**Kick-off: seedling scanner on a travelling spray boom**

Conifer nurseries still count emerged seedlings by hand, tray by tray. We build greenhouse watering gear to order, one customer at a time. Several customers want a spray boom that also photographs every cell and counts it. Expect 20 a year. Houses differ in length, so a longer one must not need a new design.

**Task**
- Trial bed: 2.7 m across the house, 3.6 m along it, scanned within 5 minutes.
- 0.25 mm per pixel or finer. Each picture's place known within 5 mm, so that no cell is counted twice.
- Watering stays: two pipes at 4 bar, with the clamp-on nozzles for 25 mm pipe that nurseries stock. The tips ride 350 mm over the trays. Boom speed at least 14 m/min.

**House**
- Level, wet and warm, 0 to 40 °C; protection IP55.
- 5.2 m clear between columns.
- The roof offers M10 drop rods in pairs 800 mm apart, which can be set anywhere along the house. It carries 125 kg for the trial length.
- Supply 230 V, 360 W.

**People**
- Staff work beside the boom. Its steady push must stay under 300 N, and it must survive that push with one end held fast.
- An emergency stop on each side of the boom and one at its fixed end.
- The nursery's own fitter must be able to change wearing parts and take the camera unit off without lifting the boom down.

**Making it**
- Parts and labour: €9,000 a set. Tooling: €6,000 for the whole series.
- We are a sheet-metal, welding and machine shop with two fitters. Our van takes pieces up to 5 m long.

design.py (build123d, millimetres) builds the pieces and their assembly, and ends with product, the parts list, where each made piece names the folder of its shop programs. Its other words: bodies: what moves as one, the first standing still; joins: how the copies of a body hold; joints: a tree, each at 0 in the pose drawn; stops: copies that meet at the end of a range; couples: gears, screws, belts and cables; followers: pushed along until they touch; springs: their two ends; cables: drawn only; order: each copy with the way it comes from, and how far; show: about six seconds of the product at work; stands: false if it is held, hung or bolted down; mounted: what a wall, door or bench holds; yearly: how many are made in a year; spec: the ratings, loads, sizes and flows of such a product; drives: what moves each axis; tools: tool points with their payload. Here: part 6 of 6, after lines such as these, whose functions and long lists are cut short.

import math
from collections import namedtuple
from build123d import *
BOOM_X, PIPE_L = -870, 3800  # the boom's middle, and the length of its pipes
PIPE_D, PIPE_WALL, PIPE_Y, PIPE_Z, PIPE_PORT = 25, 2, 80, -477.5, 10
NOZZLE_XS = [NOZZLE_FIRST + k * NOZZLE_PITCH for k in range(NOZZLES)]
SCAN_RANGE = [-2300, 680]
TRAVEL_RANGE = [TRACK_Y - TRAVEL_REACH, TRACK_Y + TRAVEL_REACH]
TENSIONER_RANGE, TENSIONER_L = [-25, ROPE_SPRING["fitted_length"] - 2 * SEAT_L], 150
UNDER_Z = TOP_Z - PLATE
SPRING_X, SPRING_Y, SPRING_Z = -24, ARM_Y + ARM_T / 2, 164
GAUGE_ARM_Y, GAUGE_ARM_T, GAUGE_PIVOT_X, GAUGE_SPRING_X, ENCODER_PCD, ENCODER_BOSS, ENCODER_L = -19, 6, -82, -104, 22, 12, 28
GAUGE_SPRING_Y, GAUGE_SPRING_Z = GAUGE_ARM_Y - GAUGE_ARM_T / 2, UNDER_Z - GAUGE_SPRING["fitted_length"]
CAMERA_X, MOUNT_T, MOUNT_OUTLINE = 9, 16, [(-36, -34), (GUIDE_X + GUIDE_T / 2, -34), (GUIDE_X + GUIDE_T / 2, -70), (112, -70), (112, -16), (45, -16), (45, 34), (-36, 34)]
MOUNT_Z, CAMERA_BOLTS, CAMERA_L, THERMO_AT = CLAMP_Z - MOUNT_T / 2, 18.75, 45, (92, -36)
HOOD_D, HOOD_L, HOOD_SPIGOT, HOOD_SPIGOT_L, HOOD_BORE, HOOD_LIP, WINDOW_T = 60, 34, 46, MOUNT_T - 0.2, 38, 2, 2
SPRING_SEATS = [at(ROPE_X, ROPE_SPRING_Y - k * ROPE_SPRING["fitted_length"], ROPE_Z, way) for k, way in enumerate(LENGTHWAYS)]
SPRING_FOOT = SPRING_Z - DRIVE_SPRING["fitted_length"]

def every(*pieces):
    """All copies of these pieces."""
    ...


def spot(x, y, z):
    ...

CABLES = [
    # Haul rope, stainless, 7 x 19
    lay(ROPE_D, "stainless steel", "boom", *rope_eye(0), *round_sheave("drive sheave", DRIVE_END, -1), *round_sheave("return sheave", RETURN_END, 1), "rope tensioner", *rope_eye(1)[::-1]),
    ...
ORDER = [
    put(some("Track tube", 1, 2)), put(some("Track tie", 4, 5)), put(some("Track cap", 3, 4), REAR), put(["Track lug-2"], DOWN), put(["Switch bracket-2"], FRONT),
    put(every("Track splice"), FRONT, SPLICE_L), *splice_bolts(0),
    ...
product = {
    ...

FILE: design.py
    "followers": [
        {"joint": "swing arm", "between": ["Tyre-1", "Rail-1"], "toward": 1},
        {"joint": "measuring arm", "between": ["Measuring tyre-1", "Rail-1"], "toward": 1},
    ],
    "stops": [
        *[{"joint": "scan", "at": end, "between": ["Top plate-1", buffer]} for end, buffer in zip(SCAN_RANGE, every("Rail buffer"))],
        *[{"joint": "travel", "at": end, "between": [f"Guided wheel-{n}", f"Track buffer-{2 * n - 1}"]} for n, end in enumerate(TRAVEL_RANGE, 1)],
        *[{"joint": "rope tensioner", "at": end, "between": pair} for end, pair in zip(TENSIONER_RANGE, (["Tension eye-1", "Rope anchor-1"], every("Spring seat", "Tension seat")))],
    ],
    "springs": [
        {"copy": "Drive spring-1", "from": ["carriage", spot(SPRING_X, SPRING_Y, SPRING_FOOT)], "to": ["swing arm", spot(SPRING_X, SPRING_Y, SPRING_Z)]},
        {"copy": "Measuring spring-1", "from": ["measuring arm", spot(GAUGE_SPRING_X, GAUGE_SPRING_Y, GAUGE_SPRING_Z)], "to": ["carriage", spot(GAUGE_SPRING_X, GAUGE_SPRING_Y, UNDER_Z)]},
        {"copy": "Rope spring-1", "from": ["boom", list(SPRING_SEATS[0].position)], "to": ["rope tensioner", list(SPRING_SEATS[1].position)]},
    ],
    "drives": [
        # 16 N m on the 110 sheave would give 290 N; the inverter limits it to 250. The spring keeps one run at 400 N, so the other has 150 to 650: a ratio of 2.7 at most,
        # where the groove holds 2.8 at a friction of 0.1. So the motor stalls before the rope slips, and its encoder stays true. 47 rpm gives 16 m/min. The track is level, and there is no brake.
        {"joint": "travel", "by": ["Travel motor-1", "Travel motor shaft-1"], "rated": 200, "peak": 250, "speed": 267},
        # 2.7 N m on the 50 wheel would give 108 N. Going left or right, the pull eases the arm off by 0.75 of itself or presses it on;
        # on the weaker way the tyre passes 64 N on a wet rail and 92 on a dry one. Rolling, festoon and speeding up take 20.
        {"joint": "scan", "by": ["Scan motor-1", "Scan motor shaft-1"], "rated": 55, "peak": 75, "speed": 250},
    ],
    # From 850 up the camera sees 750 by 550, at 0.18 mm a pixel. Spine and pipes hide three stripes of it, which a step of 230 lays bare on the next pass.
    "tools": [{"on": "Lens hood-1", "at": spot(CAMERA_X, 0, MOUNT_Z - HOOD_L), "payload_kg": 3}],
    "cables": CABLES,
    "order": ORDER,
    "show": [
        {"move": {"scan": 600}, "seconds": 1, "light": True},
        {"move": {"travel": 230}, "seconds": 1},
        {"move": {"scan": -920}, "seconds": 2.5},
        {"move": {"travel": 460}, "seconds": 1},
        {"move": {"scan": 0}, "seconds": 1.5},
    ],
    "stands": False,
    "mounted": every("Track tie"),
    "spec": {"grams": 103000, "volts": 230, "watts": 360, "ip": 55,
             "flows": [{"of": "water", "bar": 4, "in": spot(BOOM_X - PIPE_L / 2 - 4, -PIPE_Y, PIPE_Z), "out": [BOOM_X + NOZZLE_XS[-1], -PIPE_Y, 1], "bore": 1.5}]},
}
